Subject: Line painting machine for car parks and roads

Hello,

We hire out equipment to road-marking crews. We need a walk-behind airless line striping machine: a petrol-driven paint sprayer that one person pushes along while it paints the line. We will take 2,000 a year.

It must spray at 200 bar and deliver at least 4 L/min. Crews use solvent paint as well as water-based, so it must be possible to earth the whole machine for flushing. Paint comes in standard 19 litre pails, about 300 mm across and 370 mm high, and the machine should draw straight from one. A full pail weighs up to 28 kg.

Our fleet engine is fixed: 163 cc, 3.6 kW at 3,600 rpm, with a 19.05 mm keyed shaft, feet drilled 162 x 76 mm, a face flange with four M8 holes on a 92 mm circle, and a 12 V, 50 W charge coil.

The gun must move at least 500 mm sideways and 150 mm in height, and come off without tools for stencils. The machine must hold a straight line by itself, yet be freed from the handles for curves and then steer at least 45 degrees each way. No control used while walking should need more than 80 N. The crew wants to read the length painted, and to park on a ramp.

It travels in a van: at most 2.0 m long with everything drawn in, 1.25 m high and 110 kg without paint. It lives outdoors and is bumped over kerbs. The pump has to come off in the yard with hand tools.

We are aiming at a works cost of 2,400 euros. Our partner, a light fabrication and machining firm, will build it. They cut parallel threads only, and assemble with hand tools and small bench presses.

Regards,
Plant purchasing

---

**What the paint asks of the engine**

I set the working pressure at 228 bar, which leaves a margin over the 200 asked and stays under the 250 bar rating of common hoses and guns. At 4.7 L/min that is 22.8 MPa x 4.7 L/min / 60 = 1.8 kW, half of what the engine gives. The other loads are 28 kg of paint, kerb knocks, and a person leaning on whatever sticks out.

**Stopping the pump when the gun shuts**

The engine runs steadily, but the gun opens and shuts. A relief valve would send the flow back to the pail at full pressure. At the brief's limits that puts 200 bar x 4 L/min = 1.3 kW into about 28 kg of paint, about a degree a minute. A hydraulic drive would stall harmlessly, but it adds a second pump, a motor and an oil tank, and the cost aim rules it out.

I choose a bought 4 in electromagnetic clutch on the engine shaft. Its coil takes 18 W of the 50 W available. A transducer on the filter and a small comparator board pull the clutch in below the set pressure and drop it above. A valve that relieves at 250 bar backs this up and also serves as the drain.

**A pump that pushes both ways**

The pump has a 28 mm bore, a 20 mm rod and a 38 mm stroke. The rod has half the bore's area, so each stroke delivers about half the volume: 616 mm² x 38 mm x 199 rpm = 4.66 L/min. The largest rod force is 314 mm² x 22.8 MPa = 7.2 kN. A single-acting pump of the same stroke and speed would need 14 kN.

Cylinder and intake are 304 stainless, and the rod is 420 stainless. The weakest cylinder wall is at the O-ring groove, 34.2 mm outside and 28 mm inside. Its hoop stress is 22.8 x (17.1² + 14²)/(17.1² - 14²) = 115 MPa, against 137 for two thirds of yield. The aluminium filter neck has the same groove and takes the same O-ring. The paint ports are parallel G threads, most of them sealed by rings on flat faces, because the shop cuts no taper threads.

**From 3,600 to 199 rpm**

One gear pair with the final 17-tooth, module 2 pinion would need a wheel 616 mm across. Two pairs, 83/17 and 63/17, give 18.1 to 1 in a case 204 mm long. Peak crank torque is about 7.2 kN x 19 mm = 137 N·m, or 7.6 N·m at the engine, which gives 9.5. The gears are case-hardened 16MnCr5.

The pump screws into an iron guide that is dowelled to the gear case, so its thrust closes between guide and crank and never reaches the engine. Two 8 mm dowels carry it at 7.2 kN / (2 x 50 mm²) = 72 MPa. For yard service the pump pin is a slip fit under a wire ring. With the pin drawn and the star nut slack, the pump unscrews.

**Three wheels, with the pail over the axle**

Four wheels on a stiff frame rock on uneven tarmac; three always stand. The pail stands 60 mm ahead of the rear axle on a 734 mm wheelbase, so emptying it changes the front wheel's load by only 8% of the paint's weight. A pail at the front would change the steering as it emptied.

The engine lies across the frame, with the pump outside the right rail where it can be reached. A pressed deck lifts the engine's feet 61 mm above the deck's own feet. Without that lift the suction swivel would clear the ground by 104 mm instead of 165.

The frame is a loop of 50 x 25 x 2 mm tube, made as two equal halves. Sleeves are welded in wherever a bolt crosses both walls, so that tightening does not crush the tube.

**Straight lines and curves**

A front wheel that always swivels wanders; a fixed one cannot follow a curve. The fork therefore turns on two taper roller bearings, and a sprung arm drops into a notched disc to hold it straight. The notch flanks lean only 5 degrees, too steep to push the arm out. The left hand lever pulls the arm clear by cable, and two set screws trim the tracking. For a kerb knock I take 1 kN sideways at the ground. In the stem's 23.8 mm spigot that gives 1,000 N x 270 mm / 1,323 mm³ = 204 MPa. Beside the stem's collar, each half of the fork's 75 x 6 mm crown takes up to 135 N·m / 450 mm³ = 300 MPa. So both are S355.

**Putting the gun where the line is**

A round boom would turn under the gun's weight, so the boom is a 32 mm square tube in a square socket, and a knob on its corner pushes it into the opposite corner. At full reach the gun hangs about 690 mm outside the socket. With 50 N there, the tube, with its 3 mm wall, sags about 0.5 mm. Height is set on a 19 mm post, with one wing screw through two identical clamps. The right hand lever works the gun by cable. Slackening one knob lets the gun out sideways.

**How 2,000 a year and 2,400 euros choose the processes**

- Frame tubes are sawn, bent and drilled in jigs, then welded and painted.
- Brackets and levers are laser-cut and bent, which needs no tools of their own. Only the deck and the fork justify press tools.
- The three aluminium drive housings come from gravity dies, with draft and machining stock. The iron caster housing, guide and connecting rod are sand-cast.
- Gun holder, post bracket, clamps and lever pivots are sawn from extrusions, so one die each replaces most of the milling.
- Shroud, lid, the gear case's front cover and the larger cover low on the upright are injection-moulded, mostly with 3 mm walls.
- Engine, clutch, wheels, bearings, packings, carbide seats, hoses, cables, gun and display are bought.

**Building it at the bench**

Frame, upright, fork and socket are welded and painted first. Axle, upright, wheels and caster follow. The power unit is built on the bench: clutch housing on the engine, clutch, gearbox, guide, pump, then the deck. Two holes in the clutch housing admit a feeler gauge to set the 0.3 mm gap. The unit drops onto its rubber mounts as one piece. Controls, handlebar, filter, gun arm, pail and hoses come last.

**Check against the brief**

- 200 bar: met by calculation at 228 bar; a pressure test follows.
- 4 L/min: 4.66 swept. It holds if the valves lose less than 14%; to be tested.
- Gun travel: met, 216 mm in height and 576 mm sideways. Partway out, the knob that locks the boom's inner tube passes the front tyre. It is therefore the same knob as the socket's, with a 22 mm stud, and clears the tyre by about 12 mm. A 38 mm stud would put its head about 3 mm into the tyre and miss the 500 mm.
- Gun off without tools: met.
- Straight running: the notched disc holds the wheel; to be tested.
- Steering: met, 90 degrees each way when freed. Turned right round, the tyre fouls the folded lip of the plate on the frame's nose by about 4 mm, so a freed wheel can jam when the machine is pulled back. The lip must be cut back.
- Kerbs and weather: stem and fork stay below yield in the assumed knock; both to be tested. The control board sits behind covers, not in a sealed box, so rain can reach it; it must be boxed or potted.
- Hand force: estimated at 58 N on the gun lever and 67 N on the steering lever, with assumed cable friction; to be tested.
- Length: met, 1.77 m with the gun arm drawn in. With the arm fully forward it is 2.05 m.
- Height: met, about 1.09 m, or 1.10 m with the handlebar tilted up. Mass: met, 99 kg.
- Pail and engine: both fit. The rails leave 310 mm for the pail and the cross members 292 mm, at a height where the tapered pail is about 267 mm across. The deck and flange holes match the engine's. At rest, 28 kg puts at most 137 N x 385 mm / (4 x 98 mm³) = 135 MPa in each 10 mm cradle rod, against 235 at yield; kerb jolts have still to be worked out.
- Length painted: met, counted from a toothed ring on the right wheel in 41 mm steps, while a magnetic switch tells the display that the gun lever is pulled.
- Parking: a shoe pressed 7 mm into the left tyre; holding on a ramp is to be tested. One hand must be able to set the brake while the other holds the machine, so the locking plunger has a rest position. Drawn and turned, it stays out while the same hand lowers the lever to the tyre. Turned back, its pin rides on the lever and snaps in when the lever is pressed home. A plunger without the rest position would take the second hand. Left drawn, however, it locks nothing: the lever can drop onto the tyre, and a pressed lever springs back, so a parked machine can roll away. This stays open: the plunger must give way to a latch that the lever itself trips.
- Earthing: missed until every metal part has a sure metal path to the earthing stud, because paint and rubber insulate, and a static spark can light solvent vapour. The stud is wired to the engine, which carries the pump, and has a lead and clamp. Faces where parts are bolted, clamped or turn on each other are masked before coating, and the bolted ones are greased against rust; contact through all of them is to be tested. The suction and drain tubes stand in a rubber gasket, so a small steel bar is brazed between them, and the wire-braided drain hose earths both through the filter. Metal parts held only in rubber, plastic or glue, such as the strainer's mesh, the hose clips and the toothed ring on the right wheel's painted rim, still have no path. Each must be bonded, or exchanged for one that needs no bond.
- Pump off with hand tools: met with a pipe or strap wrench, since the cylinder has no pair of spanner flats.
- Works cost: not costed; all parts and labour must be priced against the 2,400 euros. The mechanical drive, laser-cut brackets, sawn extrusions and shared parts serve it.

Four changes due before release are not yet in the model: a metal path to the earthing stud from the metal parts held only in rubber, plastic or glue; the shorter nose lip; the brake latch; and the sealed control board.

The crank's main needle bearing carries 7.2 kN x 118.5/73 = 11.7 kN from the pump alone. Its life is limited at steady full pressure, but a striper pumps only while a line is sprayed. The hours, with the gear force added, must be worked out before release.

Weak spots I accept:

- The slider is greased but not hardened.
- The display's tilt is held by friction only and can slip if pushed.
- The cover low on the upright encloses a space that this recoil-started engine leaves empty.

design.py (build123d, millimetres) builds the pieces and their assembly, and ends with product, the parts list, where each made piece names the folder of its shop programs. Part 1 of 5:

FILE: design.py
"""Walk-behind airless line striper. x to the cart's left, y rearward from the rear axle, z up."""
import math
import re
from functools import cache

from build123d import *


X, Y, Z, O = Vector(1, 0, 0), Vector(0, 1, 0), Vector(0, 0, 1), Vector(0, 0, 0)
ADD, CUT, COMMON = Mode.ADD, Mode.SUBTRACT, Mode.INTERSECT
SIDES = (-1, 1)  # the cart's right, its left
PITCH = {3: 0.5, 4: 0.7, 5: 0.8, 6: 1, 8: 1.25, 10: 1.5, 16: 2}
CLEAR = {5: 5.5, 6: 6.6, 8: 9, 10: 11, 16: 17}
SLEEVES = {8: (12, 1.5), 10: (16, 2.5)}  # welded through the square tubes wherever a bolt crosses both walls
SLEEVE_HOLE = {d: size[0] + 0.1 for d, size in SLEEVES.items()}
FINE, PILOT = 1.5, 3.8  # pitch of the large threads; hole for 4.8 tapping screws
G14, G38, G1, SHAFT_THREAD = (13.16, 1.337), (16.66, 1.337), (33.25, 2.309), (7.94, 1.058)  # ISO 228 pipe threads, and 5/16-24 UNF: diameter, pitch
PORT_GRIP, PORT_DEPTH, PORT_SEAL_T = 8.5, 10.5, 1.5
JOURNAL, CUP, TIGHT = 10.005, 0.05, 0.03  # the k5 radius for a 6004 bearing; what a drawn cup is oversize; what the seats of cups and dowels are undersize
S235, STAINLESS, TURNING, GEAR_STEEL, TOUGH = "mild steel S235", "stainless steel 304", "free-cutting steel 11SMnPb30", "case-hardening steel 16MnCr5", "alloy steel 42CrMo4"
S355, BAR_ALLOY, CAST_ALLOY, ROD_STEEL = "structural steel S355", "aluminium 6061-T6", "aluminium A356", "stainless steel 420"

# Frame and axle. Tube sections are width, height, wall, corner radius.
RAIL, CROSS, AXLE, SPACER = (25, 50, 2, 4), (25, 25, 2, 3), (38, 38, 2.5, 4), (50, 50, 4, 6)
RAIL_X, RAIL_Z, NOSE_Y, TAIL_Y, RAIL_BEND = 167.5, 305, -867.5, 195, 65
RAIL_IN, RAIL_OUT, RAIL_LOW, RAIL_TOP = RAIL_X - RAIL[0] / 2, RAIL_X + RAIL[0] / 2, RAIL_Z - RAIL[1] / 2, RAIL_Z + RAIL[1] / 2
FRAME = [(0, TAIL_Y, 0), (RAIL_X, TAIL_Y, 0), (RAIL_X, NOSE_Y, 0), (0, NOSE_Y, 0)]
CROSS_Y, CROSS_Z, CROSS_HOLES, END_BOLT_X, SPARE_Y = (92, -225, -530), 308, (12, 86), 52, -425
AXLE_Z, AXLE_END, HUB_X, HUB_LENGTH, SPACER_LENGTH, SPANNER_HOLE = RAIL_LOW - SPACER[1] - AXLE[1] / 2, 220, 238, 74, 40, 25
STUB = [(0, -30), (15.4, -30), (16.4, -29), (16.4, 0), (17.5, 0), (17.5, 18), (9.98, 18), (9.98, 92.5), (8, 92.5), (8, 115.5), (6.5, 117), (0, 117)]
DISH_Z, PICKUP_X, PICKUP_R, PICKUP_T, PICKUP_GAP, PICKUP_TEETH = 40, -212, 60, 5, 1.5, 16  # a toothed ring on the right wheel gives the display an edge every 41 mm
ROD, ROD_BEND, CRADLE_X, PAIL_AT = 10, 25, 80, Vector(0, -60, 242)
CRADLE = [(0, y, z) for y, z in ((TAIL_Y - 17.5, 325), (TAIL_Y - 17.5, PAIL_AT.Z - ROD / 2), (CROSS_Y[1] + 17.5, PAIL_AT.Z - ROD / 2), (CROSS_Y[1] + 17.5, 325))]
LOOP, LOOP_D, LOOP_BEND, LOOP_Y = [(0, -26, 0), (0, -26, 62), (0, 26, 62), (0, 26, 0)], 8, 18, -35
BRACE_Y, BRACE_V, BRACE_T, BRACE_WIDTH, BRACE_EYE = 118, 137, 5, 44, 40
BRAKE_T, BRAKE_ARM, BRAKE_HANDLE, BRAKE_ANGLE, BRAKE_SWING, STOP_R, SHOE = 8, 100, 200, 38.5, 66, 32, (16, 140)  # the shoe sinks 7 into the tyre
BRAKE_PLAY, INDEX_R, INDEX_ANGLE, INDEX_BLOCK_T, INDEX_THREAD, INDEX_TRAVEL = 0.4, 75, 130, 20, 26, 8  # a plunger locks the lever on and off
BRAKE = Pos(RAIL_OUT + BRACE_T + BRAKE_PLAY, BRACE_Y, RAIL_Z) * Plane.YZ.location * Rot(0, 0, BRAKE_ANGLE - 90)
INDEX_AT = Vector(RAIL_OUT + BRACE_T - 0.5 - INDEX_THREAD, BRACE_Y, RAIL_Z) + (Y * INDEX_R).rotate(Axis.X, INDEX_ANGLE)

# Upright. LOW and HEAD lie on its two straights: y along the tube, z forward.
UPRIGHT_X, UPRIGHT_BEND, FOOT_Z, HIP_Z, KNEE_Z, LEAN, RAKE, HEAD_LENGTH = 112, 150, 285, 370, 700, 10, 40, 255
FOOT_T, FOOT_Y, FOOT_LENGTH, TIE_V = 6, TAIL_Y + RAIL[0] / 2, 330, 250
HIP_Y, UP_IN, UP_OUT, FACE = FOOT_Y + FOOT_T + RAIL[1] / 2, UPRIGHT_X - RAIL[0] / 2, UPRIGHT_X + RAIL[0] / 2, RAIL[1] / 2
LOW = Pos(0, HIP_Y, HIP_Z) * Rot(90 - LEAN, 0, 0)
HEAD = Pos(0, HIP_Y + (KNEE_Z - HIP_Z) * math.tan(math.radians(LEAN)), KNEE_Z) * Rot(90 - RAKE, 0, 0)
UPRIGHT = [(0, HIP_Y, FOOT_Z), LOW.position, HEAD.position, (HEAD * Pos(0, HEAD_LENGTH)).position]
HOOK, HOOK_AT = [(0, 0, 0), (0, 165, 0), (-120, 165, 0)], ((282, 672), (245, 462))
HOLSTER_V, COVER_V, APRON_V, PLATE_U, SHROUD_U, BACK_U = (226, 275), (170, 255), (80, 118), (150, 222), (180, 243), (122, 195)
BRACE_RUN = (LOW * Pos(0, BRACE_V)).position - Vector(0, BRACE_Y, RAIL_Z)
STOP_ANGLE, BRACE_ANGLE = math.degrees(math.asin((BRACE_WIDTH / 2 + 3) / STOP_R)), math.degrees(math.atan2(BRACE_RUN.Z, BRACE_RUN.Y))
BRAKE_STOPS = [(Y * STOP_R).rotate(Axis.Z, BRACE_ANGLE - BRAKE_ANGLE + turn) for turn in (-STOP_ANGLE, STOP_ANGLE + BRAKE_SWING)]  # pins that meet the brace's edges

# Control box
PLATE_T, PANEL_U, PANEL_DEPTH, PANEL_N, LUG_T, BACK_T = 3, 345, 82, -40, 5, 1.5
PLATE_TOP, PLATE_OUT = FACE + PLATE_T, UP_OUT + PLATE_T
BAR_AT, BAR_BOLTS, BAR_TILT, POT_X, SWITCH_X, THROTTLE_X = (318, 2), ((304, 50), (277, 46)), 10, 0, 60, -80
BOARD, BOARD_U, BOARD_HOLES, STANDOFF = (120, 80, 1.6), 195, [(x, y) for x in (-55, 55) for y in (-35, 35)], 10
PLUGS = {"supply": (-35, -29), "clutch": (-12, -29), "transducer": (35, -29), "switch": (-35, 29), "pressure": (-8, 29), "display": (20, 29)}  # on the board
DISPLAY_AT, DISPLAY_SCREWS, WALL, DRAFT = (338, 108), ((-35, 280), (35, 280)), 3, 2
DISPLAY_HALF, DISPLAY_TILT, DISPLAY_SWING, DISPLAY_FOOT = 55, 28, 30, (270, 290, 314)
PANEL, DISPLAY = HEAD * Plane((0, PANEL_U, PANEL_N), X, Y).location, HEAD * Pos(0, *DISPLAY_AT) * Rot(-90 - DISPLAY_TILT, 0, 0)
DISPLAY_STOP = (HEAD.inverse() * DISPLAY * Pos(0, 0, -17 / math.cos(math.radians(DISPLAY_SWING)))).position  # pins that meet the display's back
LEAD_HOLES, GROMMET, THROTTLE_SCREWS = [(-35, 148), (0, 255)], 12, [(THROTTLE_X + s * 17, 0) for s in SIDES]
PLATE_FOOT, EARTH_AT, EARTH_CLAMP_X, TERMINAL_T, TERMINAL_END = 102, (42, 116), 76, 1, 24
SHROUD = [(118, 92, 108), (190, 98, 126), (260, 97, 137), (320, 88, 146), (360, 82, 148), (385, 78, 142), (402, 72, 126)]  # along the upright, half width, height
CHIN, VISOR, WING = ((132, 62), (226, 162)), ((PANEL_U - 15, PLATE_TOP), (399, 120)), (-100, 116, 46, 84, 80)
BATTERY_COVER, ROOF, APRON_T, APRON_DEPTH = (194, 226, 40, 260), 42, 1.5, 26  # width, length, depth, middle

# Handlebar and its two levers
BAR_D, BAR_WALL, BAR_BEND, GRIP_LENGTH, GRIP_HEEL, PIVOT_BACK = 25, 2, 55, 150, (13, 0, -7), 185
BAR_MID = (HEAD * Pos(0, *BAR_AT)).position
BAR_HALF = [Vector(182, BAR_MID.Y, BAR_MID.Z), Vector(248, 585, 1042), Vector(320, 855, 983)]
HANDLEBAR = [Vector(-p.X, p.Y, p.Z) for p in BAR_HALF[::-1]] + BAR_HALF
PIVOT_Z, BLOCK_Y, BLOCK_SCREW_Y, TRIGGER_WIDTH, TRIGGER_T, CHEEK_T, TRIGGER_LENGTH, TAB_T = 24, (-22, 10), -12, 28, 2, 3, 175, 5
TRIGGER_AT, CABLE_PIN, SENSOR_AT, BUTTON_Y = Pos(0, -40, -50) * Rot(-8, 0, 0), (-32, -43), Vector(9, BLOCK_Y[0], 19), -51
LEVER_SWING, REST_PIN, MAGNET_AT = 20.5, (-22, -15), (-13, 14)  # a lever swings from its pin on the bar to the grip, and draws 25 of cable
TAB_KNEE, TAB_TURN, TAB_BEND, TAB_HALF, TAB_HOLES = 26, 5, 65, 32, [(s * 21, 15) for s in SIDES]  # the inner hole points at the lever's cable pin
TAB_FLANGE = Pos(0, TAB_KNEE, 2 * TAB_T) * Rot(TAB_BEND, 0, 0) * Pos(0, 0, -2 * TAB_T)

# Filter manifold, from its bottom face
FILTER_R, FILTER_FLAT, FILTER_BORE, FILTER_FLOOR, FILTER_TOP, NECK, CAP_TOP = 32, 30, 28, 42, 176, 42, 228
FILTER = Pos(-PLATE_OUT - LUG_T - FILTER_FLAT, 342, 778)
FILTER_SCREWS, SENSOR_Z, VALVE_Z, OUTLET_Z, INLET_X, DRAIN_X = (110, 150), 56, 26, 148, 12, -17
PORT_FACE, SPOT_D, OUTLET_TURN = 29, 26, 60  # spot faces of the side ports
OUTLET_WAY = (-X).rotate(Axis.Z, -OUTLET_TURN)
MANIFOLD = [(0, 0), (30, 0), (FILTER_R, 2), (FILTER_R, FILTER_TOP - 3), (29, FILTER_TOP), (19.7, FILTER_TOP), (19.7, 179), (NECK / 2, 180.5), (NECK / 2, 194.5), (19, 196.5), (19, 209), (18, 211), (0, 211)]
FILTER_CAP = [(0, CAP_TOP), (23, CAP_TOP), (26, CAP_TOP - 3), (26, FILTER_TOP + 1), (25, FILTER_TOP), (0, FILTER_TOP)]
CAP_FLATS, CAP_FLAT_DEPTH = 46, 9
VALVE_PORT, VALVE_FLOOR, GALLERY = -(PORT_FACE + DRAIN_X), 19.5, 15.3  # the drain valve seats on the floor of its port, and drains round its neck
CAP_BORE, SEAL_D, SEAL_GROOVE, SEAL_WIDTH, FILTER_SEAL_Z, SCREEN_D, SCREEN_Z, SUMP_D, PASSAGE = (197, 216), 38, 34.2, 3.4, 203, 22, FILTER_FLOOR - 4, 14, 8
LEAD_IN = (1, 2)  # the chamfer that a seal is pushed through: radial, long
FILTER_PORTS = [  # mouth, way in, thread, the passage's depth
    (Vector(INLET_X, 0, 0), Z, G38, VALVE_Z + 6), (Vector(DRAIN_X, 0, 0), Z, G14, VALVE_Z),
    (Vector(-PORT_FACE, 0, VALVE_Z), X, G38, PORT_FACE + INLET_X), (Vector(FILTER_FLAT, 0, SENSOR_Z), -X, G14, 20),
    (OUTLET_WAY * PORT_FACE + Z * OUTLET_Z, -OUTLET_WAY, G38, 19), (Vector(-PORT_FACE, 0, OUTLET_Z), X, G14, 19)]

# Caster, from the underside of its housing
CASTER = Pos(0, -810, 284)
FRONT_D, TRAIL, FORK_T, FORK_BEND, FORK_IN, FORK_TOP, FRONT_HUB = 260, 76, 6, 12, 58, -14, 42
FRONT_Z, HOUSING_FACE, HOUSING_TOP = FRONT_D / 2 - CASTER.position.Z, NOSE_Y + RAIL[0] / 2 - CASTER.position.Y, 70
TAPER_BORE, TAPER_OD, TAPER_T, TAPER_B, TAPER_CW, TAPER_RI, TAPER_RO = 25, 47, 15, 15, 11.5, 0.6, 0.6  # a 32005 taper roller bearing: diameters, widths, corner radii
TAPER_ROLLER, TAPER_N, TAPER_ANGLE, TAPER_LEAN, TAPER_APEX, TAPER_S = 5.2, 19, 15.996, 13.995, -65.17, 74.429  # its rollers, and the cones that they run on
CASTER_BEARINGS, STEM_R, CUP_SEAT, HOUSING_BORE, STEM_WASHER = (7, 50), 12.505, 46.98, 40, (40, 17, 6)  # two of them, back to back: the cones' outer faces, k5 radius, N7 bore; a DIN 7349 washer
STEM = [(0, FORK_TOP - 9), (11, FORK_TOP - 9), (11.9, FORK_TOP - 8), (11.9, FORK_TOP), (16, FORK_TOP), (16, -1), (15, 0), (15, CASTER_BEARINGS[0]), (STEM_R, CASTER_BEARINGS[0]), (STEM_R, 49.5), (8, 49.5), (8, 76.5), (6.5, 78), (0, 78)]  # its lock nut is run down until the bearings have no play
DISC_R, DISC_T, DISC_SCREW, DETENT_PIVOT, DETENT_SEAT, DETENT_Z, DETENT_SHOULDER = 42, 10, (0, -29), (39, 46), (135, 7), -11, 20
DISC_BORE, TRIM_AT, TRIM_PIN, TRIM_WINDOW = 32.06, (-29, 0), 8, (10, 14)  # two set screws in the disc bear on a pin in the fork, and trim the tracking
NOTCH_ROOT, NOTCH_HALF, NOTCH_FLANK = 34, 4, 5  # its flanks are too steep to cam the tooth out, and take up the play
LOBE_TOP = DETENT_Z + DISC_T + DETENT_SHOULDER
SPRING = (16, 1.4, 56)  # outside, wire, fitted length
CABLE_BOLTS_Y, NOSE_T, WHEEL_SPACER = (-710, -738), 5, ((25, 4), 0, FORK_IN - FRONT_HUB)
SHEATH_STOP = CASTER.position + (DETENT_SEAT[0], DETENT_SEAT[1] + SPRING[2], DETENT_Z + DISC_T / 2)

# Power unit. DRIVE stands on the engine's flange: x forward, y up, z along the shaft.
DAMPER_Y, DAMPER_SPAN, DAMPER_T, DECK_T, DECK_Z, DECK_SLOPE, SHAFT_HEIGHT = -346, 174, 9, 5, 405, 30, 106
DECK_DROP, DAMPERS = DECK_Z - RAIL_TOP - DAMPER_T - DECK_T, [(s * RAIL_X, t * DAMPER_SPAN) for s in SIDES for t in SIDES]
DAMPER_SQUEEZE, DAMPER_SPIGOT, DAMPER_SLEEVE = 1.2, 22, RAIL[1] + 2 * DAMPER_T + DECK_T  # the nut tightens on the sleeve
DECK_TOP = (40, 330, 230, 45)  # middle, length, width, corner
DECK_HALF = [(-104, -52, 40), (-214, -172, 26), (-168, -218, 26), (-62, -128, 40), (105, -128, 30), (142, -202, 26), (200, -202, 26), (180, -60, 60)]
ENGINE = Pos(25, DAMPER_Y, DECK_Z + SHAFT_HEIGHT)
ENGINE_FEET, FOOT_HEIGHT, ENGINE_PCD, SHAFT_D, SHAFT_END = [(x, y) for x in (37, 113) for y in (-96, 66)], 15, 92, 19.05, 61.5  # a 163 cc engine's feet, 162 x 76, and its SAE J609 flange and shaft
SPIGOT, SHIM_T, CLUTCH_Z = (41.25, 3), 0.5, 68  # for the flange's 41.28 pilot; shims on the shaft's end set the released clutch's gap to 0.3
DECK_OUTLINE = DECK_HALF + [(x, -y, r) for x, y, r in DECK_HALF[::-1]]
DECK_HOLES = [(ENGINE.position.X + x, y) for x, y in ENGINE_FEET]
BELL_BOLTS = [(s * ENGINE_PCD / math.sqrt(8), t * ENGINE_PCD / math.sqrt(8)) for s in SIDES for t in SIDES]
BARREL = Plane((0, 0, 0), X, (0, -math.cos(math.radians(25)), math.sin(math.radians(25))))  # the engine's cylinder leans forward
DRIVE = ENGINE * Plane(O, -Y, -X).location
CASE, CASE_Y, CASE_WALL, CASE_FLOOR, STOCK = (148, 204, 39), 2, 4, 8, 1.2  # outline at the gear case's seam; machining stock
BELL_R, BELL_END, SEAM, CASE_FACE, PUMP_Z, NOSE_END, ISLAND = 66, 122, 180, 222, 257, 96, 72
GAUGE_HOLES, GAUGE_D, GREASE_AT = [(Z * CLUTCH_Z - way * (BELL_R + 1), way) for way in (X, Y)], 10, Vector(-48, -73, -6)  # for a feeler gauge in the clutch; the slider's nipple
GUIDE_TOP, WINDOW, GUIDE_END, GUIDE_R, GUIDE_WING, GUARD_T = -13, (-86, -116), -146, 28, 48, 1.5
CASE_SCREWS, DOWELS, COIL_SCREWS = [(s * 56, CASE_Y + t * 82) for s in SIDES for t in SIDES], [(s * 65, -45) for s in SIDES], [(s * 28, 0) for s in SIDES]
GUIDE_BOLTS, GUARD_SCREWS, COVER_SCREWS = [(s * 36, y) for s in SIDES for y in (-30, -62)], [(s * 39, sum(WINDOW) / 2) for s in SIDES], [(s * 58, 26) for s in SIDES]
GUIDE_DOWELS, DOWEL_DEPTH, LEAD_AT = [(s * 34, -81) for s in SIDES], 9, Vector(-BELL_R - 1.7, 0, 100)  # the dowels take the pump's thrust; the gland of the clutch's lead
FIRST, SECOND, BACKLASH = (1, 17, 83), (2, 17, 63), 0.1  # module, teeth, teeth: 18.1 to 1, packed with grease
LAY_Y = -FIRST[0] * (FIRST[1] + FIRST[2]) / 2
CRANK_Y = LAY_Y + SECOND[0] * (SECOND[1] + SECOND[2]) / 2
FIRST_Z, SECOND_Z, REAR_BOSS, LAY_BOSS, FRONT_BOSS, THRUST_T, WEB_Z, GEAR_BORES = (156.4, 173), (175, 196), 147, 155, 197.3, 1, 224, (20, 30)
ROTOR_BORE, ROTOR_END, ROTOR_KEY_Z, PINION_STEPS, NEEDLE_Z = 18, 76, 86, ((42, 12), (36, 14), (28, 33)), 129.5  # the pinion runs in a 6004 and, 36 further on, in an HK2016
GEAR_SEATS, PIN_HOLES = [d / 2 + 0.02 for d in GEAR_BORES], (19.96, 11.97, 10.05)  # the gears and the crank and wrist pins are pressed in; the pump pin slips
KEY, CRANK_KEY = (6, 14, 3.5, 2.8), (8, 18, 4, 3.3)  # DIN 6885 A: width, length, depth in the shaft and in the hub
THROW, CON_ROD, CON_T, GATE_FLAT, SLIDER_D, SLIDER_LENGTH, WRIST_Z, PUMP_PIN_Z = 19, 75, 16, 17.8, 36, 55, 40, 10  # 28 bore x 38 stroke x 199 rpm gives 4.7 L/min
PIN_Z, BIG_END_T, POCKET, POCKET_Z, SOCKET_D, SOCKET_DEPTH = WEB_Z + 3, 20, (CON_T + 0.4, 30, 4.5), WRIST_Z - 12.5, 18, 20  # the crank pin's floor; in the slider
CLIP_D, CLIP_WIRE, CLIP_GAP, WRIST_SCREW_X = 30, 2, 4, 13  # a DIN 7993 A30 ring keeps the pump pin in, and a set screw the wrist pin
SLIDER_R, RING_GROOVE, GREASE_GROOVE = SLIDER_D / 2 - 0.03, (PUMP_PIN_Z, CLIP_WIRE + 0.2, CLIP_D - CLIP_WIRE, CLIP_D), (31, 3, 34, SLIDER_D)  # the second lies under the nipple at the bottom of the stroke
CROSSHEAD = [(0, 0), (CLIP_D / 2 - 1.2, 0), (CLIP_D / 2, 2), (CLIP_D / 2, 16), (SLIDER_R, 19), (SLIDER_R, SLIDER_LENGTH - 1), (SLIDER_R - 1, SLIDER_LENGTH), (0, SLIDER_LENGTH)]
PINION = [(0, ROTOR_END + 0.5), (8.5, ROTOR_END + 0.5), (ROTOR_BORE / 2, ROTOR_END + 1), (ROTOR_BORE / 2, 96.2), (JOURNAL, 97), (JOURNAL, 108), (12.5, 108), (12.5, 127), (10, 127), (10, 145.5), (7, 148), (7, 156), (9.5, 156), (9.5, FIRST_Z[1]), (0, FIRST_Z[1])]
LAYSHAFT = [(0, 139), (7.5, 139), (8, 139.5), (8, FIRST_Z[0]), (GEAR_SEATS[0], FIRST_Z[0]), (GEAR_SEATS[0], FIRST_Z[1]), (13, FIRST_Z[1]), (13, 174), (19, 174), (19, SECOND_Z[1]), (8, SECOND_Z[1]), (8, 213.5), (7.5, 214), (0, 214)]
CRANKSHAFT = [(0, 131), (9.5, 131), (10, 131.5), (10, 148.3), (13, 148.3), (13, 174), (GEAR_SEATS[1], 175), (GEAR_SEATS[1], SECOND_Z[1]), (17.5, SECOND_Z[1]), (17.5, WEB_Z), (36, WEB_Z), (36, 246.5), (0, 246.5)]
COVER_FRONT, COVER_SIDE, COVER_ABOVE = [(74, -48), (76, 40), (60, 97)], [(-46, 294), (0, 301), (74, 278), (92, 264)], [(36, 303)]  # the front cover from three sides

# Pump, from the cylinder's foot; drawn at the bottom of its stroke
PUMP = Pos(ENGINE.position.X - PUMP_Z, DAMPER_Y, 258)
BORE, PLUNGER, PUMP_THREAD, PUMP_TOP, PORT_Z, PORT_FLAT, PISTON_Z, STAR_T = 28, 20, 42, 132, 76, 22.5, 2, 10
CYLINDER = [(0, 0), (18, 0), (19, 2), (19, 12), (21, 14), (21, 31), (19.7, 32), (19.7, 35), (25, 35), (25, 89), (19.7, 89), (19.7, 92), (21, 93), (21, 130.5), (19.5, PUMP_TOP), (0, PUMP_TOP)]
THROAT, STACK, GLAND_THREAD, GLAND_Z, TAKE_UP, WET_CUP, PUMP_SEAL_Z = (98, 102), 15, 33, 121, 3, (25, 18), 6  # a stack of V-packings at the throat and one on the piston

VALVE_THREAD, VALVE_ROOM, VALVE_FLANGE, VALVE_TOP, HEAD_TOP, ROD_PIN_Z = 18, (33, 45.5), 4, 31, 52, 157
BALLS, SEATS, BRAZE_GAP = (19, 12), ((28, 14, 5), (13, 8, 4)), 0.1  # inlet and piston; the seats' outside, bore and height; the second is silver-brazed in
STACK_TOP = VALVE_FLANGE + STACK
PUMP_ROD = [(0, STACK_TOP), (13.3, STACK_TOP), (13.8, STACK_TOP + 0.5), (13.8, 24), (12, 26), (12, HEAD_TOP), (PLUNGER / 2, HEAD_TOP), (PLUNGER / 2, 144), (SOCKET_D / 2 - 0.03, 147), (SOCKET_D / 2 - 0.03, 165.5), (8, 166.5), (0, 166.5)]
PISTON_VALVE = [(0, 0), (13, 0), (13.8, 1), (13.8, VALVE_FLANGE), (10, VALVE_FLANGE), (10, STACK_TOP), (7.9, STACK_TOP), (7.9, 21.5), (9, 22.5), (9, VALVE_TOP - 1), (8.2, VALVE_TOP), (0, VALVE_TOP)]
GLAND = [(0, THROAT[1] + STACK), (13.9, THROAT[1] + STACK), (13.9, GLAND_Z + TAKE_UP), (15.5, GLAND_Z + TAKE_UP), (16.5, 125), (16.5, 131.5), (15.2, 132.5), (15.2, PUMP_TOP + TAKE_UP), (19, PUMP_TOP + TAKE_UP), (19, 144), (18, 145), (0, 145)]
TOMMY, TOMMY_HOLES = (5, 4), [(Z * 140 - way * 19, way) for way in (X, Y, -X, -Y)]  # for the bar that takes the packing up
INTAKE = [(0, -56), (15, -56), (G1[0] / 2, -54), (G1[0] / 2, -42), (14.7, -40), (14.7, -36), (19, -36), (27, 6), (27, 14), (31, 18), (31, 30), (28, 34), (0, 34)]
INTAKE_FLATS, INTAKE_THREAD_Z, SEAT_Z, STOP_T, RISER = 56, 12, -24, 3, Vector(17, -66, 0)
CAGE, SEAT_BORE, SEAT_FLOOR, STOP_FLOOR = BALLS[0] + 5, SEATS[0][0] + 0.2, SEAT_Z - SEATS[0][2] - 1, -STOP_T - 0.5  # the cylinder clamps the loose seat on its washer, through the ball stop
BALL_STOP = [(0, SEAT_Z), (SEATS[0][0] / 2, SEAT_Z), (SEATS[0][0] / 2, -STOP_T), (18.85, -STOP_T), (18.85, 0), (0, 0)]

# Pail and suction set
PAIL_HEIGHT, LID_TOP, LID_TURN, LID_HOLE, LID_HOLE_AT, SUCTION_D, DRAIN_AT = 364, 22, -40, 64, Vector(48, 55, 0), 28, Vector(14, 16, 0)
LID = Pos(PAIL_AT + Z * PAIL_HEIGHT)
SUCTION_WAY, SUCTION_BEND, SUCTION_TUBE, DRAIN_TUBE = Vector(-0.5, -0.87, 0).normalized(), 56, (SUCTION_D, 1.5), (8, 1)
SUCTION = [Z * (40 - PAIL_HEIGHT), Z * 122, Z * 122 + SUCTION_WAY * 125]
DRAIN = [Z * (60 - PAIL_HEIGHT), Z * 62, Z * 62 + DRAIN_AT.normalized() * 50]
RISER_Z, SWIVEL_Z, HOSE_D = -48, -76, 37
HOSE_START, HOSE_END = PUMP.position + RISER + Z * (RISER_Z - 14), LID.position + LID_HOLE_AT + SUCTION[2]

# Gun arm
SOCKET, BEAM, INNER = AXLE, (32, 32, 3, 3), (25, 25, 2, 3)
ARM_Y, ARM_Z, ARM_BOLTS, ARM_T, SOCKET_X, SOCKET_KNOB_X, PLAY = -545, 233, 60, 6, (-288, -140), -240, 0.5
BEAM_X, BEAM_KNOB_X, INNER_X, TICK, TICK_WIDTH, TICK_DEPTH = (-657, 172), 150, (-420, 240), 25.4, 2, 0.4
INNER_PIN_X = INNER_X[1] - 8  # a pin keeps the inner beam's end outside
BEAM_AT = Pos(0, ARM_Y + PLAY, ARM_Z - PLAY)
TICKS = [(BEAM_X[0] + TICK * k, 12 if k % 2 else 22) for k in range(1, 32)]  # place, length
UP_CORNER, LOW_CORNER = Vector(0, -1, 1).normalized(), Vector(0, -1, -1).normalized()
ALONG_X = Plane.YZ.location  # lays a piece's z along x, its x along y
POST_X, POST_D, POST_Z, POST_BACK, POST_SCREWS, GUN_ARM_Z, GUN_ARM_Y, RING_PITCH, GUIDE_Z = -606, 19, (-45, 347), 26, (-28, 4), 357, (-362, -932), 55, 290
CLAMP_WIDTH, CLAMP_BORE, CLAMP_BOLT, SLIT, BRACKET_WIDTH, KNOB_STUD, NUT_RISE, RING = 26, 19.05, 20, 3, 44, 38, 13, (1, POST_D - 0.8, POST_D)
CLAMP_PINS, POST_SINK = [(CLAMP_BOLT + s * 7.5, s * 7.5) for s in SIDES], 3  # two dowels keep the clamps square to each other; the depth of the post's counterbores
POST = BEAM_AT * Pos(POST_X, POST_BACK + POST_D / 2)
POST_RINGS = [POST_Z[1] - 10 - RING_PITCH * k for k in range(6)]
ARM_LENGTH = GUN_ARM_Y[0] - GUN_ARM_Y[1]
ARM_RINGS = [5 + RING_PITCH * k for k in range(9)]
POST_BRACKET = [(-24, 10, 1), (-24, 24, 5), (POST_BACK, 24, 3), (POST_BACK, -50, 4), (-12, -50, 10), (-41.5, -20.5, 2), (-33, -12, 2), (-8, -37, 6), (1, -37, 6), (16, -22, 4), (16, 16, 1), (-17, 16, 1), (-17, 10, 1)]
GUIDE_WIRE, GUIDE_TURNS, GUIDE_PITCH, GUIDE_TAIL, GUIDE_BEND = 4, 3, 4.5, 25, 12
GUIDE_COIL = POST_D / 2 + GUIDE_WIRE / 2 - 0.2  # the coil springs open over the post, and grips it
GUIDE_EYE = [(100, 0), (100, 34), (52, 34), (52, 6)]
GUN_ARM = Pos(POST_X - CLAMP_WIDTH, 0, GUN_ARM_Z)
BRACKET_T, HOLDER_BACK, HOLDER_LENGTH, HOLDER_SCREWS_Y, HANDLE_TILT = 3, 20, 52, (-921, -901), 15
GUN = Pos(GUN_ARM.position.X - POST_D / 2 - BRACKET_T - HOLDER_BACK, -905, 333)  # the middle of the gun's handle
HANDLE = Rot(HANDLE_TILT, 0, 0)
KNOB_WAY = Vector(-1, 0, 1).normalized()
HOLDER = [(-8, -16, 1), (-8, -23, 2), (10, -27, 4), (10, -66, 2), (HOLDER_BACK, -66, 2), (HOLDER_BACK, 38, 3), (-14, 38, 6), (-33.5, 18.5, 1), (-31.5, 16.5, 1), (-21, 16.5, 1), (-11.5, 26, 3), (-4, 26, 3), (5.5, 16.5, 3), (12, 16.5, 2), (12, -16, 1)]  # with the knob slack, the gun comes out sideways
LEVER_X, LEVER_T, LEVER_PIVOT, LEVER_TOP, LEVER_STUD, GUN_PIVOT, SHEATH = 46.5, 3, (14, -46), (6, 54), (-36, -74), (-97, -64), (39, 92, 56)
LEVER_SPACER, LEVER_SHOULDER = ((16, 3.5), 0, LEVER_X - HOLDER_BACK), 30
STUD_LENGTHS, NIPPLE_Z, NIPPLE_GROOVE = (LEVER_X + 24, 16), LEVER_X - SHEATH[0], (3, 8, 12)
GUN_SPRING, GUN_SPRING_AT = (15, 1.5, 36), (-52, -62)
GUN_AXIS, INLET_Z, TIP_Z, EAR_SPLAY = GUN_PIVOT[0], -98, -140, 32
HOSE_GUIDE, GUIDE_STUD = (Vector(-12, 50, -30), Vector(0, 30, 60).normalized()), [(HANDLE * Pos(0, y)).position for y in (30, 17)]


# Features

def at(point, way):
    """A place at point whose z axis runs along way."""
    return Plane(Vector(point), z_dir=Vector(way)).location


def spot(place, *point):
    return (place * Pos(*point)).position


def aim(place, way):
    return spot(place, *way) - place.position


def peg(point, way, d, length, mode=ADD):
    add(Solid.make_cylinder(d / 2, length, Plane(Vector(point), z_dir=Vector(way))), mode=mode)


def bore(points, way, d, depth):
    """Holes that start at points and run along way."""
    add([Solid.make_cylinder(d / 2, depth, Plane(Vector(p), z_dir=Vector(way))) for p in points], mode=CUT)


def tap(points, way, d, depth, pitch=None):
    """Blind threads, with the tap drill's hole beyond them."""
    pitch = pitch or PITCH[d]
    bore(points, way, d, depth)
    bore(points, way, round(d - pitch, 1), depth + 2.5 * pitch)


def outline(points):
    """A polygon; a third number rounds that corner."""
    with BuildSketch() as sketch:
        Polygon(*[p[:2] for p in points], align=None)
        for p in points:
            if len(p) > 2:
                fillet(sketch.vertices().sort_by_distance((*p[:2], 0))[0], p[2])
    return sketch.sketch


def mirrored(half):
    return half + [(-p[0], *p[1:]) for p in half[::-1]]


def slab(plane, shape, height, mode=ADD, taper=0):
    """Extrudes a sketch, or a list of corners, from plane."""
    shape = outline(shape) if isinstance(shape, list) else shape
    extrude(plane * shape, amount=abs(height), dir=plane.z_dir * math.copysign(1, height), taper=taper, mode=mode)


def oblong(x, y, width, length, radius=0, turn=0):
    with BuildSketch() as sketch, Locations(Pos(x, y) * Rot(0, 0, turn)):
        RectangleRounded(width, length, radius) if radius else Rectangle(width, length)
    return sketch.sketch


def block(low, high, radius=0, mode=ADD):
    """A box between two corners, with rounded edges."""
    box = Solid.make_box(*(Vector(high) - Vector(low)), Plane(Vector(low)))
    add(box.fillet(radius, box.edges()) if radius else box, mode=mode)


def cone(point, way, d, length, mode=ADD, draft=DRAFT):
    """A drafted boss, or a cored hole, that narrows along way."""
    add(Solid.make_cone(d / 2, d / 2 - length * math.tan(math.radians(draft)), length, Plane(Vector(point), z_dir=Vector(way))), mode=mode)


def turned(profile, mode=ADD):
    """Revolves corners (radius, z) about z."""
    revolve(Plane.XZ * outline(profile), Axis.Z, mode=mode)


def lead_in(z, way, d):
    add(Solid.make_cone(d / 2 + LEAD_IN[0], d / 2, LEAD_IN[1], Plane(Z * z, z_dir=way)), mode=CUT)


def groove(z, width, root, outside):
    turned([(root / 2, z - width / 2), (outside / 2 + 1, z - width / 2), (outside / 2 + 1, z + width / 2), (root / 2, z + width / 2)], CUT)


def section(size):
    """A rod (d), a round tube (d, wall) or a rectangular tube (width, height, wall, corner)."""
    with BuildSketch() as sketch:
        if len(size) < 3:
            Circle(size[0] / 2)
            if size[1:]:
                Circle(size[0] / 2 - size[1], mode=CUT)
        else:
            width, height, wall, corner = size
            RectangleRounded(width, height, corner)
            RectangleRounded(width - 2 * wall, height - 2 * wall, corner - wall, mode=CUT) if corner > wall else Rectangle(width - 2 * wall, height - 2 * wall, mode=CUT)
    return sketch.sketch


def bent(points, radius, size, across=None):
    """Sweeps a section along straights and bends."""
    with BuildLine() as path:
        FilletPolyline(*points, radius=radius)
    start, way = Vector(points[0]), Vector(points[1]) - Vector(points[0])
    sweep((Plane(start, across, way) if across else at(start, way)) * section(size), path.wire())


def fold(plane, a, b, angle, t, radius=None):
    """Bends the sheet on plane at its edge from a to b, upward if the angle is positive. Gives the flange's plane: x along the edge from its middle, y outward."""
    radius = radius or t
    a, b = plane.from_local_coords(a), plane.from_local_coords(b)
    edge = Plane((a + b) / 2, b - a, plane.z_dir)
    axis = Axis(edge.origin + edge.z_dir * (t + radius if angle > 0 else -radius), edge.x_dir * math.copysign(1, angle))
    revolve(Face(Wire.make_polygon([a, b, b + edge.z_dir * t, a + edge.z_dir * t])), axis, abs(angle))
    turn = lambda v: v.rotate(Axis(O, axis.direction), abs(angle))
    return Plane(axis.position + turn(edge.origin - axis.position), edge.x_dir, turn(edge.z_dir))


def flange(plane, width, length, t, corner=0):
    slab(plane, mirrored([(width / 2, 0), (width / 2, length, corner) if corner else (width / 2, length)]), t)


def pierce(plane, points, d, t):
    bore([plane.from_local_coords(p) for p in points], plane.z_dir, d, t)


def hexagon(plane, flats, height, mode=ADD):
    slab(plane, [(flats / math.sqrt(3) * math.cos(k * math.pi / 3), flats / math.sqrt(3) * math.sin(k * math.pi / 3)) for k in range(6)], height, mode)


def teeth(module, count, span, phase=0):
    """Cuts involute gaps, 20 degrees, into a blank; a tooth stands at the angle phase."""
    pitch, alpha = module * count / 2, math.radians(20)
    base, root, tip = pitch * math.cos(alpha), pitch - 1.25 * module, pitch + 1.25 * module
    involute = lambda r: math.tan(a := math.acos(min(base / r, 1))) - a
    half = lambda r: (math.pi * module / 2 + BACKLASH) / (2 * pitch) + involute(r) - involute(pitch)
    start = max(base, root + 0.25 * module)
    flank = [(r * math.cos(half(r)), r * math.sin(half(r))) for r in (start + (tip - start) * k / 5 for k in range(6))]
    foot = (root * math.cos(half(start) * 0.7), root * math.sin(half(start) * 0.7))
    with BuildSketch() as gap:
        with BuildLine():
            Spline(*flank)
            Polyline(flank[0], foot, (foot[0], 0))
            Line(flank[-1], (flank[-1][0], 0))
            mirror(about=Plane.XZ)
        make_face()
    cutter = Solid.extrude(gap.face().moved(Pos(0, 0, span[0] - 1)), Z * (span[1] - span[0] + 2))
    add([cutter.rotate(Axis.Z, phase + 360 * (k + 0.5) / count) for k in range(count)], mode=CUT)


def keyed(d, z, key, mode):
    """A key on the +x side of a shaft, or its seat."""
    width, length, sunk, proud = key
    slab(Plane((d / 2 - sunk, 0, z), Z, X), oblong(0, 0, length, width, width / 2 - 0.01), sunk + proud - 0.3, mode)


def sawn(size, start, end):
    slab(Plane.XY.offset(start), section(size), end - start)


# Frame, axle and brake

def make_frame_half():  # the loop is two halves, welded behind the end plates
    with BuildPart() as half:
        bent(FRAME, RAIL_BEND, RAIL, Y)
        bore([(RAIL_IN, y, 0) for y in (BRACE_Y, ARM_Y - ARM_BOLTS, ARM_Y + ARM_BOLTS)], X, SLEEVE_HOLE[10], RAIL[0])
        bore([(RAIL_IN, y, 0) for y in CABLE_BOLTS_Y], X, SLEEVE_HOLE[8], RAIL[0])
        bore([(RAIL_IN, SPARE_Y, 0)], X, CLEAR[8], RAIL[0])
        bore([(END_BOLT_X, y - RAIL[0] / 2, 0) for y in (NOSE_Y, TAIL_Y)], Y, SLEEVE_HOLE[10], RAIL[0])
        bore([(RAIL_X, DAMPER_Y + s * DAMPER_SPAN, RAIL[1] / 2) for s in SIDES], -Z, SLEEVE_HOLE[10], RAIL[1])
    return half.part


def make_cross_member():
    with BuildPart() as member:
        sawn(CROSS, -RAIL_IN, RAIL_IN)
        for z, d in zip(CROSS_HOLES, (CLEAR[8], SLEEVE_HOLE[8])):
            bore([(0, CROSS[1] / 2, z)], -Y, d, CROSS[1])
    return member.part


@cache
def sleeve(d, length):
    with BuildPart() as tube:
        sawn(SLEEVES[d], 0, length)
    return tube.part


def make_sleeve():
    return sleeve(10, RAIL[0])


def make_small_sleeve():
    return sleeve(8, RAIL[0])


def make_damper_sleeve():
    return sleeve(10, DAMPER_SLEEVE)


def make_brake_bush():  # the bolt clamps it, and the lever turns on it
    return sleeve(10, BRAKE_T + 2 * BRAKE_PLAY)


def make_axle_spacer():
    with BuildPart() as spacer:
        sawn(SPACER, -SPACER_LENGTH / 2, SPACER_LENGTH / 2)
        bore([(0, -SPACER[1] / 2, 0)], Y, CLEAR[10], SPACER[2])
    return spacer.part


def make_cradle_rod():  # the pail stands on two
    with BuildPart() as rod:
        bent(CRADLE, ROD_BEND, (ROD,))
    return rod.part


def make_strap_loop():
    with BuildPart() as loop:
        bent(LOOP, LOOP_BEND, (LOOP_D,))
    return loop.part


def make_axle():
    with BuildPart() as axle:
        sawn(AXLE, -AXLE_END, AXLE_END)
        for side, d in ((1, CLEAR[10]), (-1, SPANNER_HOLE)):
            bore([(0, side * AXLE[1] / 2, s * RAIL_X) for s in SIDES], Y * -side, d, AXLE[2])
    return axle.part


def make_pickup_bracket():
    with BuildPart() as bracket:
        slab(Plane.XY, [(AXLE[0] / 2, -13), (PICKUP_R + 14, -13, 10), (PICKUP_R + 14, 13, 10), (AXLE[0] / 2, 13)], PICKUP_T)
        pierce(Plane.XY, [(PICKUP_R, 0)], 12.4, PICKUP_T)
    return bracket.part


def make_pickup_ring():
    with BuildPart() as wheel:
        peg(O, Z, 2 * PICKUP_R + 16, PICKUP_T)
        with PolarLocations(PICKUP_R + 2, PICKUP_TEETH):
            Box(20, 12, 2 * PICKUP_T, mode=CUT)
        pierce(Plane.XY, [(0, 0)], 52.6, PICKUP_T)
    return wheel.part


def make_axle_stub():
    with BuildPart() as stub:
        turned(STUB)
    return stub.part


def make_brace():  # straight between its eyes
    rise, run = RAIL_OUT - UP_OUT, BRACE_RUN.length - 2 * BRACE_EYE
    angle = math.atan2(rise, run)
    corner = 1.5 * BRACE_T * math.tan(angle / 2)
    with BuildPart() as brace:
        slab(Plane.XY, mirrored([(BRACE_WIDTH / 2, BRACE_EYE - corner), (BRACE_WIDTH / 2, -BRACE_WIDTH / 2, 20)]), BRACE_T)
        slope = fold(Plane.XY, (-BRACE_WIDTH / 2, BRACE_EYE - corner), (BRACE_WIDTH / 2, BRACE_EYE - corner), -math.degrees(angle), BRACE_T)
        flange(slope, BRACE_WIDTH, length := math.hypot(rise, run) - 2 * corner, BRACE_T)
        eye = fold(slope, (-BRACE_WIDTH / 2, length), (BRACE_WIDTH / 2, length), math.degrees(angle), BRACE_T)
        flange(eye, BRACE_WIDTH, BRACE_EYE + BRACE_WIDTH / 2, BRACE_T, 20)
        bore([(0, y, BRACE_T) for y in (0, BRACE_RUN.length)], -Z, CLEAR[10], rise + BRACE_T + 1)
    return brace.part


def make_brake_lever():
    on_arc = lambda r, turn: tuple((Y * r).rotate(Axis.Z, INDEX_ANGLE - BRAKE_ANGLE + turn))[:2]
    with BuildPart() as lever:
        slab(Plane.XY, mirrored([(20, -20, 16), (20, BRAKE_ARM + 10, 40), (10, BRAKE_HANDLE, 8)]), BRAKE_T)
        peg(O, Z, 2 * STOP_R + 20, BRAKE_T)
        slab(Plane.XY, [(0, 0), (*on_arc(INDEX_R + 18, -13), 10), (*on_arc(INDEX_R + 34, BRAKE_SWING / 2), 80), (*on_arc(INDEX_R + 18, BRAKE_SWING + 13), 10)], BRAKE_T)
        pierce(Plane.XY, [on_arc(INDEX_R, turn) for turn in (0, BRAKE_SWING)], 9, BRAKE_T)
        pierce(Plane.XY, [(0, 0)], SLEEVES[10][0] + 0.4, BRAKE_T)
        bore(BRAKE_STOPS, Z, 6, BRAKE_T)
        pierce(Plane.XY, [(0, BRAKE_ARM)], SHOE[0] + 0.1, BRAKE_T)
    return lever.part


def make_index_block():
    with BuildPart() as boss:
        slab(Plane.XY, mirrored([(17, RAIL_TOP - INDEX_AT.Z), (15, 15, 10)]), INDEX_BLOCK_T)
        bore([O], Z, 16, INDEX_BLOCK_T)  # M16 x 1.5
    return boss.part


def make_brake_shoe():
    with BuildPart() as shoe:
        sawn(SHOE[:1], 0, SHOE[1])
    return shoe.part


# Upright and covers

def make_upright():
    with BuildPart() as upright:
        bent(UPRIGHT, UPRIGHT_BEND, RAIL, X)
        bore([spot(LOW, -RAIL[0] / 2, BRACE_V, 0)], X, SLEEVE_HOLE[10], RAIL[0])
        for place, row, d in ((LOW, HOLSTER_V, CLEAR[8]), (HEAD, PLATE_U, SLEEVE_HOLE[8])):
            bore([spot(place, -RAIL[0] / 2, v, 0) for v in row], X, d, RAIL[0])
        for place, side, row in ((LOW, 1, COVER_V + APRON_V), (HEAD, 1, SHROUD_U), (HEAD, -1, BACK_U)):
            bore([spot(place, 0, v, side * FACE) for v in row], aim(place, Z * -side), PILOT, RAIL[2])
    return upright.part


def make_foot_plate():
    with BuildPart() as plate:
        slab(Plane.XY, oblong(0, -4, 2 * UP_OUT + 16, 96, 6), FOOT_T)
        pierce(Plane.XY, [(s * END_BOLT_X, 0) for s in SIDES], CLEAR[10], FOOT_T)
    return plate.part


def make_foot_tube():  # it ties the uprights' feet
    with BuildPart() as tube:
        sawn(SOCKET, -FOOT_LENGTH / 2, FOOT_LENGTH / 2)
    return tube.part


def make_upright_tie():
    with BuildPart() as tie:
        sawn(CROSS, -UP_IN, UP_IN)
    return tie.part


def make_hose_hook():
    with BuildPart() as hook:
        bent(HOOK, ROD_BEND, (ROD,))
    return hook.part

def battery_shell():
    width, length, depth, middle = BATTERY_COVER
    with BuildPart() as shell:
        slab(Plane.XY, oblong(0, middle, width, length, 22), depth, taper=5)
        fillet(shell.faces().sort_by(Axis.Z)[-1].edges(), 10)
        slab(Plane.XY, oblong(0, sum(COVER_V) / 2, 2 * UP_OUT, COVER_V[1] - COVER_V[0] + 30, 8), WALL)
        add(hollow(oblong(0, middle, width - 2 * WALL, length - 2 * WALL, 22 - WALL), depth - WALL, 5, 10 - WALL), mode=CUT)
        with BuildSketch(mode=Mode.PRIVATE) as rim:
            add(oblong(0, middle, width, length, 22))
            add(oblong(0, middle, width - 2 * WALL, length - 2 * WALL, 22 - WALL), mode=CUT)
            add(oblong(0, middle + length / 2, width, 36), mode=COMMON)
        slab(Plane.XY, rim.sketch, -ROOF, taper=0.7)  # the top runs on between the uprights
    return shell.part


def hollow(shape, depth, taper, corner):
    """The room under a drafted, round-edged shell that stands on z = 0."""
    with BuildPart() as room:
        slab(Plane.XY, shape, depth, taper=taper)
        fillet(room.faces().sort_by(Axis.Z)[-1].edges(), corner)
    return room.part

def make_battery_cover():  # this engine starts by its recoil, so the room behind is empty
    with BuildPart() as cover:
        add(battery_shell())
        pierce(Plane.XY, [(s * UPRIGHT_X, v) for s in SIDES for v in COVER_V], CLEAR[5], WALL)
    return cover.part


def make_apron():
    t, half, low, high = APRON_T, 92, APRON_V[0] - 12, BATTERY_COVER[3] - BATTERY_COVER[1] / 2 - 2
    front = Plane.XY.offset(APRON_DEPTH)
    with BuildPart() as apron:
        slab(front, mirrored([(half - 3, low - 5), (half - 3, low), (half, low), (half, high)]), t)
        for s in SIDES:
            wall = fold(front, *[(s * half, v) for v in (low, high)[::-s]], -90, t)
            flange(wall, high - low, deep := APRON_DEPTH - 3 * t, t)
            foot = fold(wall, ((low - high) / 2, deep), ((high - low) / 2, deep), 90, t)
            flange(foot, high - low, UP_OUT - half - 3 * t, t, 5)
        step = fold(front, (half - 3, low - 5), (3 - half, low - 5), -30, t)
        flange(step, 2 * half - 6, 20, t)
        flange(fold(step, (3 - half, 20), (half - 3, 20), 30, t), 2 * half - 6, 42, t, 5)
        pierce(Plane.XY, [(s * UPRIGHT_X, v) for s in SIDES for v in APRON_V], CLEAR[5], t)
    return apron.part


# Control box

def make_control_plate():  # its panel faces the operator
    t, web, half, side = PLATE_T, Plane.XY.offset(FACE), UP_OUT - PLATE_T, (110, 295)
    top, narrow = PANEL_U - 2 * t, 112
    with BuildPart() as plate:
        slab(web, mirrored([(narrow, PLATE_FOOT, 4), (narrow, side[0]), (half, side[0]), (half, side[1]), (narrow, side[1]), (narrow, top)]), t)
        for s in SIDES:
            flange(fold(web, *[(s * half, u) for u in side[::-s]], -90, t), side[1] - side[0], 2 * FACE - t, t, 8)
        flange(fold(web, (-narrow, top), (narrow, top), -90, t), 2 * narrow, PANEL_DEPTH, t, 8)
        bore([(-PLATE_OUT, u, 0) for u in PLATE_U], X, CLEAR[8], 2 * PLATE_OUT)
        pierce(web, [(s * UPRIGHT_X, u) for s in SIDES for u in SHROUD_U], CLEAR[5], t)
        pierce(web, DISPLAY_SCREWS, CLEAR[5], t)
        pierce(web, [(x, BOARD_U + y) for x, y in BOARD_HOLES], 4.2, t)  # clinch standoffs
        pierce(web, [(-25, EARTH_AT[1]), (15, EARTH_AT[1]), EARTH_AT], CLEAR[8], t)
        pierce(web, LEAD_HOLES, GROMMET, t)  # for the leads
        panel = Plane((0, PANEL_U - t, PANEL_N), X, Y)
        pierce(panel, [(POT_X, 0)], 8.3, t)
        pierce(panel, THROTTLE_SCREWS, CLEAR[5], t)
        slab(panel, oblong(SWITCH_X, 0, 28.5, 22), t, CUT)
        slab(panel, oblong(THROTTLE_X, 0, 14, 28, 2), t, CUT)
    return plate.part


def make_bar_lug():
    with BuildPart() as lug:
        slab(Plane.XY, [(246, -14, 5), (292, -14, 5), (296, 22, 10), (322, 40, 10), (318, 68, 12), (262, 62, 14), (246, 25, 10)], LUG_T)
        pierce(Plane.XY, BAR_BOLTS, CLEAR[10], LUG_T)
    return lug.part


def make_filter_bracket():
    with BuildPart() as bracket:
        slab(Plane.XY, [(-24, 2, 5), (34, 2, 5), (34, 100, 20), (22, 168, 5), (-24, 168, 5)], LUG_T)
        pierce(Plane.XY, [(0, z) for z in FILTER_SCREWS], CLEAR[6], LUG_T)
        pierce(Plane.XY, [(0, SENSOR_Z)], 26, LUG_T)
    return bracket.part


def make_display_bracket():
    t, (u, n), (low, start, end) = BRACKET_T, DISPLAY_AT, DISPLAY_FOOT
    base, half, reach, high = Plane.XY.offset(PLATE_TOP), DISPLAY_HALF - 2 * t, u - (start + end) / 2, n - PLATE_TOP - 2 * t
    with BuildPart() as bracket:
        slab(base, mirrored([(half - 4, low, 4), (half - 4, start), (half, start), (half, end)]), t)
        for s in SIDES:
            ear = fold(base, *[(s * half, v) for v in (start, end)[::-s]], 90, t)
            slab(ear, [(-s * x, *rest) for x, *rest in (((start - end) / 2, 0), ((end - start) / 2, 0), (reach + 16, high + 19, 12), (reach - 29, high + 19, 8))], t)
        bore([(-DISPLAY_HALF, u, n)], X, CLEAR[6], 2 * DISPLAY_HALF)
        bore([DISPLAY_STOP - X * DISPLAY_HALF], X, 6, 2 * DISPLAY_HALF)
        pierce(base, DISPLAY_SCREWS, CLEAR[5], t)
    return bracket.part


def make_back_cover():
    low, half = BACK_U[0] - 22, UP_IN - 4
    with BuildPart() as cover:
        slab(Plane.XY, mirrored([(half, low), (half, low + 8), (UP_OUT, low + 8, 5), (UP_OUT, 298, 5)]), BACK_T)
        flange(fold(Plane.XY, (half, low), (-half, low), 90, BACK_T), 2 * half, 34, BACK_T, 5)
        pierce(Plane.XY, [(s * UPRIGHT_X, u) for s in SIDES for u in BACK_U], CLEAR[5], BACK_T)
    return cover.part


def shroud_body(inset):
    """The hood over the display, lofted through arches, with its flat chin and the wing over the transducer."""
    arches = []
    for u, half, top in SHROUD:
        half, high = half - inset, top - PLATE_TOP - inset
        arch = [(x * half, u, PLATE_TOP + z * high) for x, z in mirrored([(1.02, -0.1), (0.98, 0.3), (0.91, 0.66), (0.74, 0.88), (0.35, 0.98)])]
        arches.append(Wire([Edge.make_spline([Vector(p) for p in arch]), Edge.make_line(arch[-1], arch[0])]))
    (u0, n0), (u1, n1) = CHIN
    x, u, width, length, top = WING
    with BuildPart() as body:
        add(Solid.make_loft(arches))
        slab(Plane.YZ.offset(-150), [(u0 + inset - 2, 0), (u0 + inset, n0 - 0.4 * inset), (u1 + inset, n1 - 0.4 * inset), (0, n1), (0, 0)], 300, CUT)
        add(hollow(oblong(x, u, width - 2 * inset, length - 2 * inset, 10 - inset), top - PLATE_TOP - inset, 3, 7 - inset).moved(Pos(0, 0, PLATE_TOP)))
        block((-200, 0, 0), (200, 500, PLATE_TOP), mode=CUT)
    return body.part


@cache
def shroud_shell():
    with BuildPart() as shell:
        add(shroud_body(0))
        slab(Plane.XY.offset(PLATE_TOP), oblong(0, sum(SHROUD_U) / 2, 2 * UP_OUT - 8, SHROUD_U[1] - SHROUD_U[0] + 20, 6), WALL)
    return shell.part


def shroud_moulding():
    (u0, n0), (u1, n1) = VISOR
    with BuildPart() as shroud:
        add(shroud_shell())
        add(shroud_body(WALL), mode=CUT)
        slab(Plane.YZ.offset(-150), [(u0, n0), (2 * u1 - u0, 2 * n1 - n0), (500, n0)], 300, CUT)  # open toward the operator
        u = spot(HEAD.inverse() * FILTER, 0, 0, SENSOR_Z).Y
        slab(Plane.YZ.offset(-150), mirrored_about(u, [(16, PLATE_TOP), (14, 67, 8)]), 35, CUT)  # for the transducer
        pierce(Plane.XY.offset(PLATE_TOP), [(s * UPRIGHT_X, u) for s in SIDES for u in SHROUD_U], CLEAR[5], WALL)
    return shroud.part


def mirrored_about(middle, half):
    return [(middle + p[0], *p[1:]) for p in mirrored(half)]


def make_shroud():
    with BuildPart() as shroud:
        add(shroud_moulding())
        bore([(-150, *DISPLAY_AT)], X, 16, 300)
    return shroud.part


def make_board():
    with BuildPart() as board:
        slab(Plane.XY, oblong(0, 0, *BOARD[:2]), BOARD[2])
        pierce(Plane.XY, BOARD_HOLES, 3.2, BOARD[2])
    return board.part


# Handlebar

def grip_place(s):
    """On the bar under a lever's pivot: y along the grip, z up."""
    bend, end = HANDLEBAR[-2:] if s > 0 else HANDLEBAR[1::-1]
    way = (end - bend).normalized()
    return Plane(end - way * PIVOT_BACK, way.cross(Z), way.cross(Z).cross(way)).location


def tab_place(s):
    """On the bar's rising straight: z along it, y toward the cable."""
    low, high = HANDLEBAR[-3:-1] if s > 0 else HANDLEBAR[2:0:-1]
    way = (high - low).normalized()
    return Plane((low + high) / 2, Z.cross(way), way).location * Rot(0, 0, s * TAB_TURN)


def make_handlebar():
    with BuildPart() as bar:
        bent(HANDLEBAR, BAR_BEND, (BAR_D, BAR_WALL))
        for place in map(grip_place, SIDES):
            bore([spot(place, 0, BLOCK_SCREW_Y, BAR_D / 2)], aim(place, -Z), CLEAR[5], BAR_D)
    return bar.part


def make_bar_ear():
    with BuildPart() as ear:
        slab(Plane.XY, [(284, BAR_AT[1], 6), (338, BAR_AT[1], 3), (322, 70, 14), (252, 62, 14)], LUG_T)
        pierce(Plane.XY, [BAR_AT], BAR_D + 0.1, LUG_T)
        pierce(Plane.XY, BAR_BOLTS[:1], CLEAR[10], LUG_T)
        pivot, arm = Vector(BAR_BOLTS[0]), Vector(BAR_BOLTS[1]) - Vector(BAR_BOLTS[0])
        with BuildSketch():  # the bar tilts to suit the operator
            SlotArc(Edge.make_three_point_arc(*[pivot + arm.rotate(Axis.Z, k * (BAR_TILT - 1)) for k in (-1, 0, 1)]), CLEAR[10])
        extrude(amount=LUG_T, both=True, mode=CUT)
    return ear.part
